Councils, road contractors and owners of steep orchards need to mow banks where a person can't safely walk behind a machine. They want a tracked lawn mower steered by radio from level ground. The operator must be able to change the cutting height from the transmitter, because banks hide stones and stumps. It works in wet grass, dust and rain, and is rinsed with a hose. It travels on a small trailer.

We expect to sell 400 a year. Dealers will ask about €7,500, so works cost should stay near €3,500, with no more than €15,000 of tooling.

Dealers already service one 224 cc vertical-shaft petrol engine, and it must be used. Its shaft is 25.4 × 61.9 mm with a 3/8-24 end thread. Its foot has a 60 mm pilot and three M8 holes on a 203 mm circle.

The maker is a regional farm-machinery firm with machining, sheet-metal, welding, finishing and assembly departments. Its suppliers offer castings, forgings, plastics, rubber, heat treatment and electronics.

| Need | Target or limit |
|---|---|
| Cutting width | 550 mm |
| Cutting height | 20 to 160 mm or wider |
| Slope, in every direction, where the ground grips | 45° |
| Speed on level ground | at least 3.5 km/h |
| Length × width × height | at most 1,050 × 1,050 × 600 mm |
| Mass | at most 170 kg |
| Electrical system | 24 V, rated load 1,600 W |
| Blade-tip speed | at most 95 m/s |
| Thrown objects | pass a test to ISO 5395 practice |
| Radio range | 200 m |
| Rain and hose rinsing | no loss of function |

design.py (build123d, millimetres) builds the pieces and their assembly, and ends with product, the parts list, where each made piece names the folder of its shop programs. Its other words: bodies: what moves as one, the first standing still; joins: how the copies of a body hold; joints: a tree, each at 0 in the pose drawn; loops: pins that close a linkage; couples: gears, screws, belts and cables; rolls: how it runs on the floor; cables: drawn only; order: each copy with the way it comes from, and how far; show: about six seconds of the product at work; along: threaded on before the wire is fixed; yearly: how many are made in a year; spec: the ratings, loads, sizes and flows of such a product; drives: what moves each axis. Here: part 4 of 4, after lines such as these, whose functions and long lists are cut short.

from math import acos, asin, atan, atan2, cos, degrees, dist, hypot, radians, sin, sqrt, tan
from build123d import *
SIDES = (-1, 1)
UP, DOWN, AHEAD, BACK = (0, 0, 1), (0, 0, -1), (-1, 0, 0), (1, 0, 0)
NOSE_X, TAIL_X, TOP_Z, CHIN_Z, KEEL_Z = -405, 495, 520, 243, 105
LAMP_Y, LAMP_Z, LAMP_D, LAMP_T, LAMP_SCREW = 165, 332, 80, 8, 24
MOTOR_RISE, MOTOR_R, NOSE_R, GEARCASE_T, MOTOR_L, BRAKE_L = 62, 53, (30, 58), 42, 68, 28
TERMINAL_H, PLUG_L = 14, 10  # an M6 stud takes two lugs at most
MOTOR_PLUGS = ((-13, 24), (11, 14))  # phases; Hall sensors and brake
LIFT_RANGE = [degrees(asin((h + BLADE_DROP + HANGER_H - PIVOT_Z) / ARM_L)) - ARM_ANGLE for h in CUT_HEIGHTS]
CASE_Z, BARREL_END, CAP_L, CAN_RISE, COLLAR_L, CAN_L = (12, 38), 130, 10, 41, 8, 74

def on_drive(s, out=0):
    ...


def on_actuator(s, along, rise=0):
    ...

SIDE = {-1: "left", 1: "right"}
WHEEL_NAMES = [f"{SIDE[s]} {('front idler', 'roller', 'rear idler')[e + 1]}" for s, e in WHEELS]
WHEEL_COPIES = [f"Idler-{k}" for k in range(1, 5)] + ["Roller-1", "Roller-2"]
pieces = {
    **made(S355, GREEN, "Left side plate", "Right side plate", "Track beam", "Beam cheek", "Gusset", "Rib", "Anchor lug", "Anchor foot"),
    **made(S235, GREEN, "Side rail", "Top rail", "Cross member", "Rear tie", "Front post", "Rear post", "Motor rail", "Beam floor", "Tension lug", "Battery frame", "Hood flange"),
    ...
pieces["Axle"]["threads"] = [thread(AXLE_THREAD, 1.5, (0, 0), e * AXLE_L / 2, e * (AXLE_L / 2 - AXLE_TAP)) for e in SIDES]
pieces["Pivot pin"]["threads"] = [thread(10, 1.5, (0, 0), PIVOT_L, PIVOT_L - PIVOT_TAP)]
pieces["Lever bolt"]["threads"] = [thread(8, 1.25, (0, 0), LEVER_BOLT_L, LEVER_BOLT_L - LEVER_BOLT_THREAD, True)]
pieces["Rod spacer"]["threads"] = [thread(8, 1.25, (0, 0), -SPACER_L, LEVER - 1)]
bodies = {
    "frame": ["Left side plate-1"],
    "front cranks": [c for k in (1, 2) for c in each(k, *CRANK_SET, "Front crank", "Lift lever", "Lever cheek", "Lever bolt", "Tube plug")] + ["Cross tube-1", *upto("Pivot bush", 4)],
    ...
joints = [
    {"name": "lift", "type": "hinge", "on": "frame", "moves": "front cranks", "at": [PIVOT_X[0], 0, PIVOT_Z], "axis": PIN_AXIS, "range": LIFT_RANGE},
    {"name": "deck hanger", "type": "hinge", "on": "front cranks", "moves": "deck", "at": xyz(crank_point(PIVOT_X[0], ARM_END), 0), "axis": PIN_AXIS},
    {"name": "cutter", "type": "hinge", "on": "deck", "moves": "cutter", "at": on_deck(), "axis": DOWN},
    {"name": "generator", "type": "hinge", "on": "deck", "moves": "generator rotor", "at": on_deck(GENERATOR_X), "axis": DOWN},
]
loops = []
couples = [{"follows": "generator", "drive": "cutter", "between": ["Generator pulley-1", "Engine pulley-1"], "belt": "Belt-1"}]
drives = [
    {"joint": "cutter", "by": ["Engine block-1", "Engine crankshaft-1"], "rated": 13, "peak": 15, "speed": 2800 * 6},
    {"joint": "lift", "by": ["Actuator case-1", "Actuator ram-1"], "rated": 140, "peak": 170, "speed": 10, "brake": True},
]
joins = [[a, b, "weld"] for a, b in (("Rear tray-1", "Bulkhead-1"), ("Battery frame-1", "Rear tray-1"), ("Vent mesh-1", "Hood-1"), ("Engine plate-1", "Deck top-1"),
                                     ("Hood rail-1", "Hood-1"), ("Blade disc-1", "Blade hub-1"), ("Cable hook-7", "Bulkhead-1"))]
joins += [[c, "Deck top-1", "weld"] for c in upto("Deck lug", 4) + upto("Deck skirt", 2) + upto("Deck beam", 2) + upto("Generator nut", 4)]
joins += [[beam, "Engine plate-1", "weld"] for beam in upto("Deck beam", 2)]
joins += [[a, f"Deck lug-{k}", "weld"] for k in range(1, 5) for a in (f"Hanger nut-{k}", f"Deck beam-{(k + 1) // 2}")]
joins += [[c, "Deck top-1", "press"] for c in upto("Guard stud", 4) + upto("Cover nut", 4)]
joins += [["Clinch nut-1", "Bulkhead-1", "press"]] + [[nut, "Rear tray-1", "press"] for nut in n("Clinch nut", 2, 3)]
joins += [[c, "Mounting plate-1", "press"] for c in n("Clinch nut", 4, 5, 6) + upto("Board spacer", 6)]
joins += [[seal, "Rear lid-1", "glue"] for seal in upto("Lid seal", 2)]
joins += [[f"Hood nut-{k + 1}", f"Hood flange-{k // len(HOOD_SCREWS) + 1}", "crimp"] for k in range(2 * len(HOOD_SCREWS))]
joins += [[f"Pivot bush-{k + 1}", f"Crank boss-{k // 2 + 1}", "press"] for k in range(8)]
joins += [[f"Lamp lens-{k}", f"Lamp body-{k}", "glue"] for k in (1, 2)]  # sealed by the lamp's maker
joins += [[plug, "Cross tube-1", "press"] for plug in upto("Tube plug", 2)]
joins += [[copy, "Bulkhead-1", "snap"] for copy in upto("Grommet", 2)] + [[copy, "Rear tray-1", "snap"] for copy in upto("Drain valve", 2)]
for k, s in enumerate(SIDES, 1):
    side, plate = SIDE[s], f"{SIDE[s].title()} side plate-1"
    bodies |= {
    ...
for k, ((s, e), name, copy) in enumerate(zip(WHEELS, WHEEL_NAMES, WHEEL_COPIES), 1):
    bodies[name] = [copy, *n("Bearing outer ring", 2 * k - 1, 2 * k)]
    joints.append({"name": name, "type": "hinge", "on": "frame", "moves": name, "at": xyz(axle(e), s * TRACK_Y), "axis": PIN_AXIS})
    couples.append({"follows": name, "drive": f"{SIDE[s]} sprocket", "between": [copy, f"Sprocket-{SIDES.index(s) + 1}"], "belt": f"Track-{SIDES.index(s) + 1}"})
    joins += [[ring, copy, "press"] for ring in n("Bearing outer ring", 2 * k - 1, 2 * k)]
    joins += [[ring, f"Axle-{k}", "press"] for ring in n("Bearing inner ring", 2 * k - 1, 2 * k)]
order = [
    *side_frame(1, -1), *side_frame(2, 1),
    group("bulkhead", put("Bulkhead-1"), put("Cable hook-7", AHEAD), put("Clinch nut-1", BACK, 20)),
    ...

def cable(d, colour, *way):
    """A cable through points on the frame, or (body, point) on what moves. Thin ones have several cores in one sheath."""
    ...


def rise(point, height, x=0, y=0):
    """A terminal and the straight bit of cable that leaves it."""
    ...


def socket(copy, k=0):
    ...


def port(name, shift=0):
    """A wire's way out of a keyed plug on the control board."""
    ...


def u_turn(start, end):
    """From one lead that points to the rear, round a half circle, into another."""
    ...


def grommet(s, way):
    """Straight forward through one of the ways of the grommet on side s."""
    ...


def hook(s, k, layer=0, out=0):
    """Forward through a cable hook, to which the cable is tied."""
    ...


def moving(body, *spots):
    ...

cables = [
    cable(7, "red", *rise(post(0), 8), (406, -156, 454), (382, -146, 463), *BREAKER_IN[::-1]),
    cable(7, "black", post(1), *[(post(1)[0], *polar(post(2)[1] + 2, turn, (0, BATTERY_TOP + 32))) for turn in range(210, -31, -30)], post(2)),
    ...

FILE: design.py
for k, s in enumerate(SIDES, 1):
    driver = f"Motor driver-{k}"
    phases, sensors = [tuple((on_drive(s) * Pos(x, MOTOR_RISE + MOTOR_R + 3 + PLUG_L, -GEARCASE_T - MOTOR_L - 11)).position) for x, _ in MOTOR_PLUGS]
    entry = [tuple(on_actuator(s, CASE_Z[0] - PLUG_L - back, CAN_RISE).position) for back in (8, 0)]
    header, signal = port(f"{SIDE[s]} driver"), socket(driver, 2)
    aside = 8 if s < 0 else 0  # room for the engine's leads in the rear hook
    cables += [
        cable(4, "black", *header, (350, header[0][1] + s * 14, 431), (362, s * 170, 432), (372, s * 204, 426), (382, signal[0][1], 402), (375, signal[0][1], 381), *signal[::-1]),
        cable(9, "black", *u_turn(socket(driver), grommet(s, 0)[1::-1]), *grommet(s, 0)[2:], (250, s * 248, 466), (phases[0] + 18, s * 198, 442), *rise(phases, 20)[::-1]),
        cable(5, "black", *u_turn(socket(driver, 1), grommet(s, 5)[1::-1]), *grommet(s, 5)[2:], (250, s * 246, 446), (sensors[0] + 14, s * 198, 426), *rise(sensors, 14)[::-1]),
        cable(5, "black", *port("lift", 5 * s), (358, -29 + s * 20, 506), (368, s * 90, 510), (368, s * 215, 504), (354, s * 264, 462), *grommet(s, 4), (200, s * 286, 430), *hook(s, 0, 0, aside),
              (30, s * 286, 404), (-30, s * 276, 366), *moving(f"{SIDE[s]} actuator", *entry)),
        cable(5, "black", *port("lamps"), (364, -4 + s * 18, 503), (382, s * 80, 502), (382, s * 210, 496), (360, s * 256, 454), *grommet(s, 6), (200, s * 284, 438), *hook(s, 0, 1, aside), (30, s * 287, 415), *hook(s, 1),
              (-125, s * 288, 440), (-190, s * 283, 456), *hook(s, 2), (-345, s * 250, 404), (-364, s * 200, 362), (-373, s * (LAMP_Y + 6), LAMP_Z + 5), (NOSE_X + 10, s * LAMP_Y, LAMP_Z)),
    ]

product = {
    "name": "Tracked remote-control slope mower, 550 mm cut",
    "yearly": 400,
    "pieces": pieces,
    "bodies": bodies,
    "joins": joins,
    "joints": joints,
    "loops": loops,
    "couples": couples,
    "drives": drives,
    "cables": cables,
    "order": order,
    # The wheels roll on the tracks and those on the floor; it also steers, by running its sprockets at different speeds
    "rolls": {"along": AHEAD, "wheels": [list(pair) for pair in zip(WHEEL_NAMES, WHEEL_COPIES)], "driven_by": "left front idler"},
    "show": [
        {"move": {"lift": LIFT_RANGE[0] + 12, "cutter": 720}, "seconds": 1.5},
        {"move": {"cutter": 2880, "left sprocket": 450, "right sprocket": 450}, "seconds": 2.5, "steady": True},
        {"move": {"lift": LIFT_RANGE[1], "cutter": 3600}, "seconds": 1.2},
        {"move": {"left sprocket": 180, "right sprocket": 180}, "seconds": 1.3},
    ],
    # It stands on 50 degrees across the slope or with its nose downhill. Nose uphill it would tip at 39 to 45, by the deck's height, and is held to 30.
    "spec": {"size": [900, 930, None], "grams": 153000, "volts": 24, "watts": 1600,
             "loads": [{"joint": drive["joint"], "newton_metres": drive["peak"]} for drive in drives]},
}
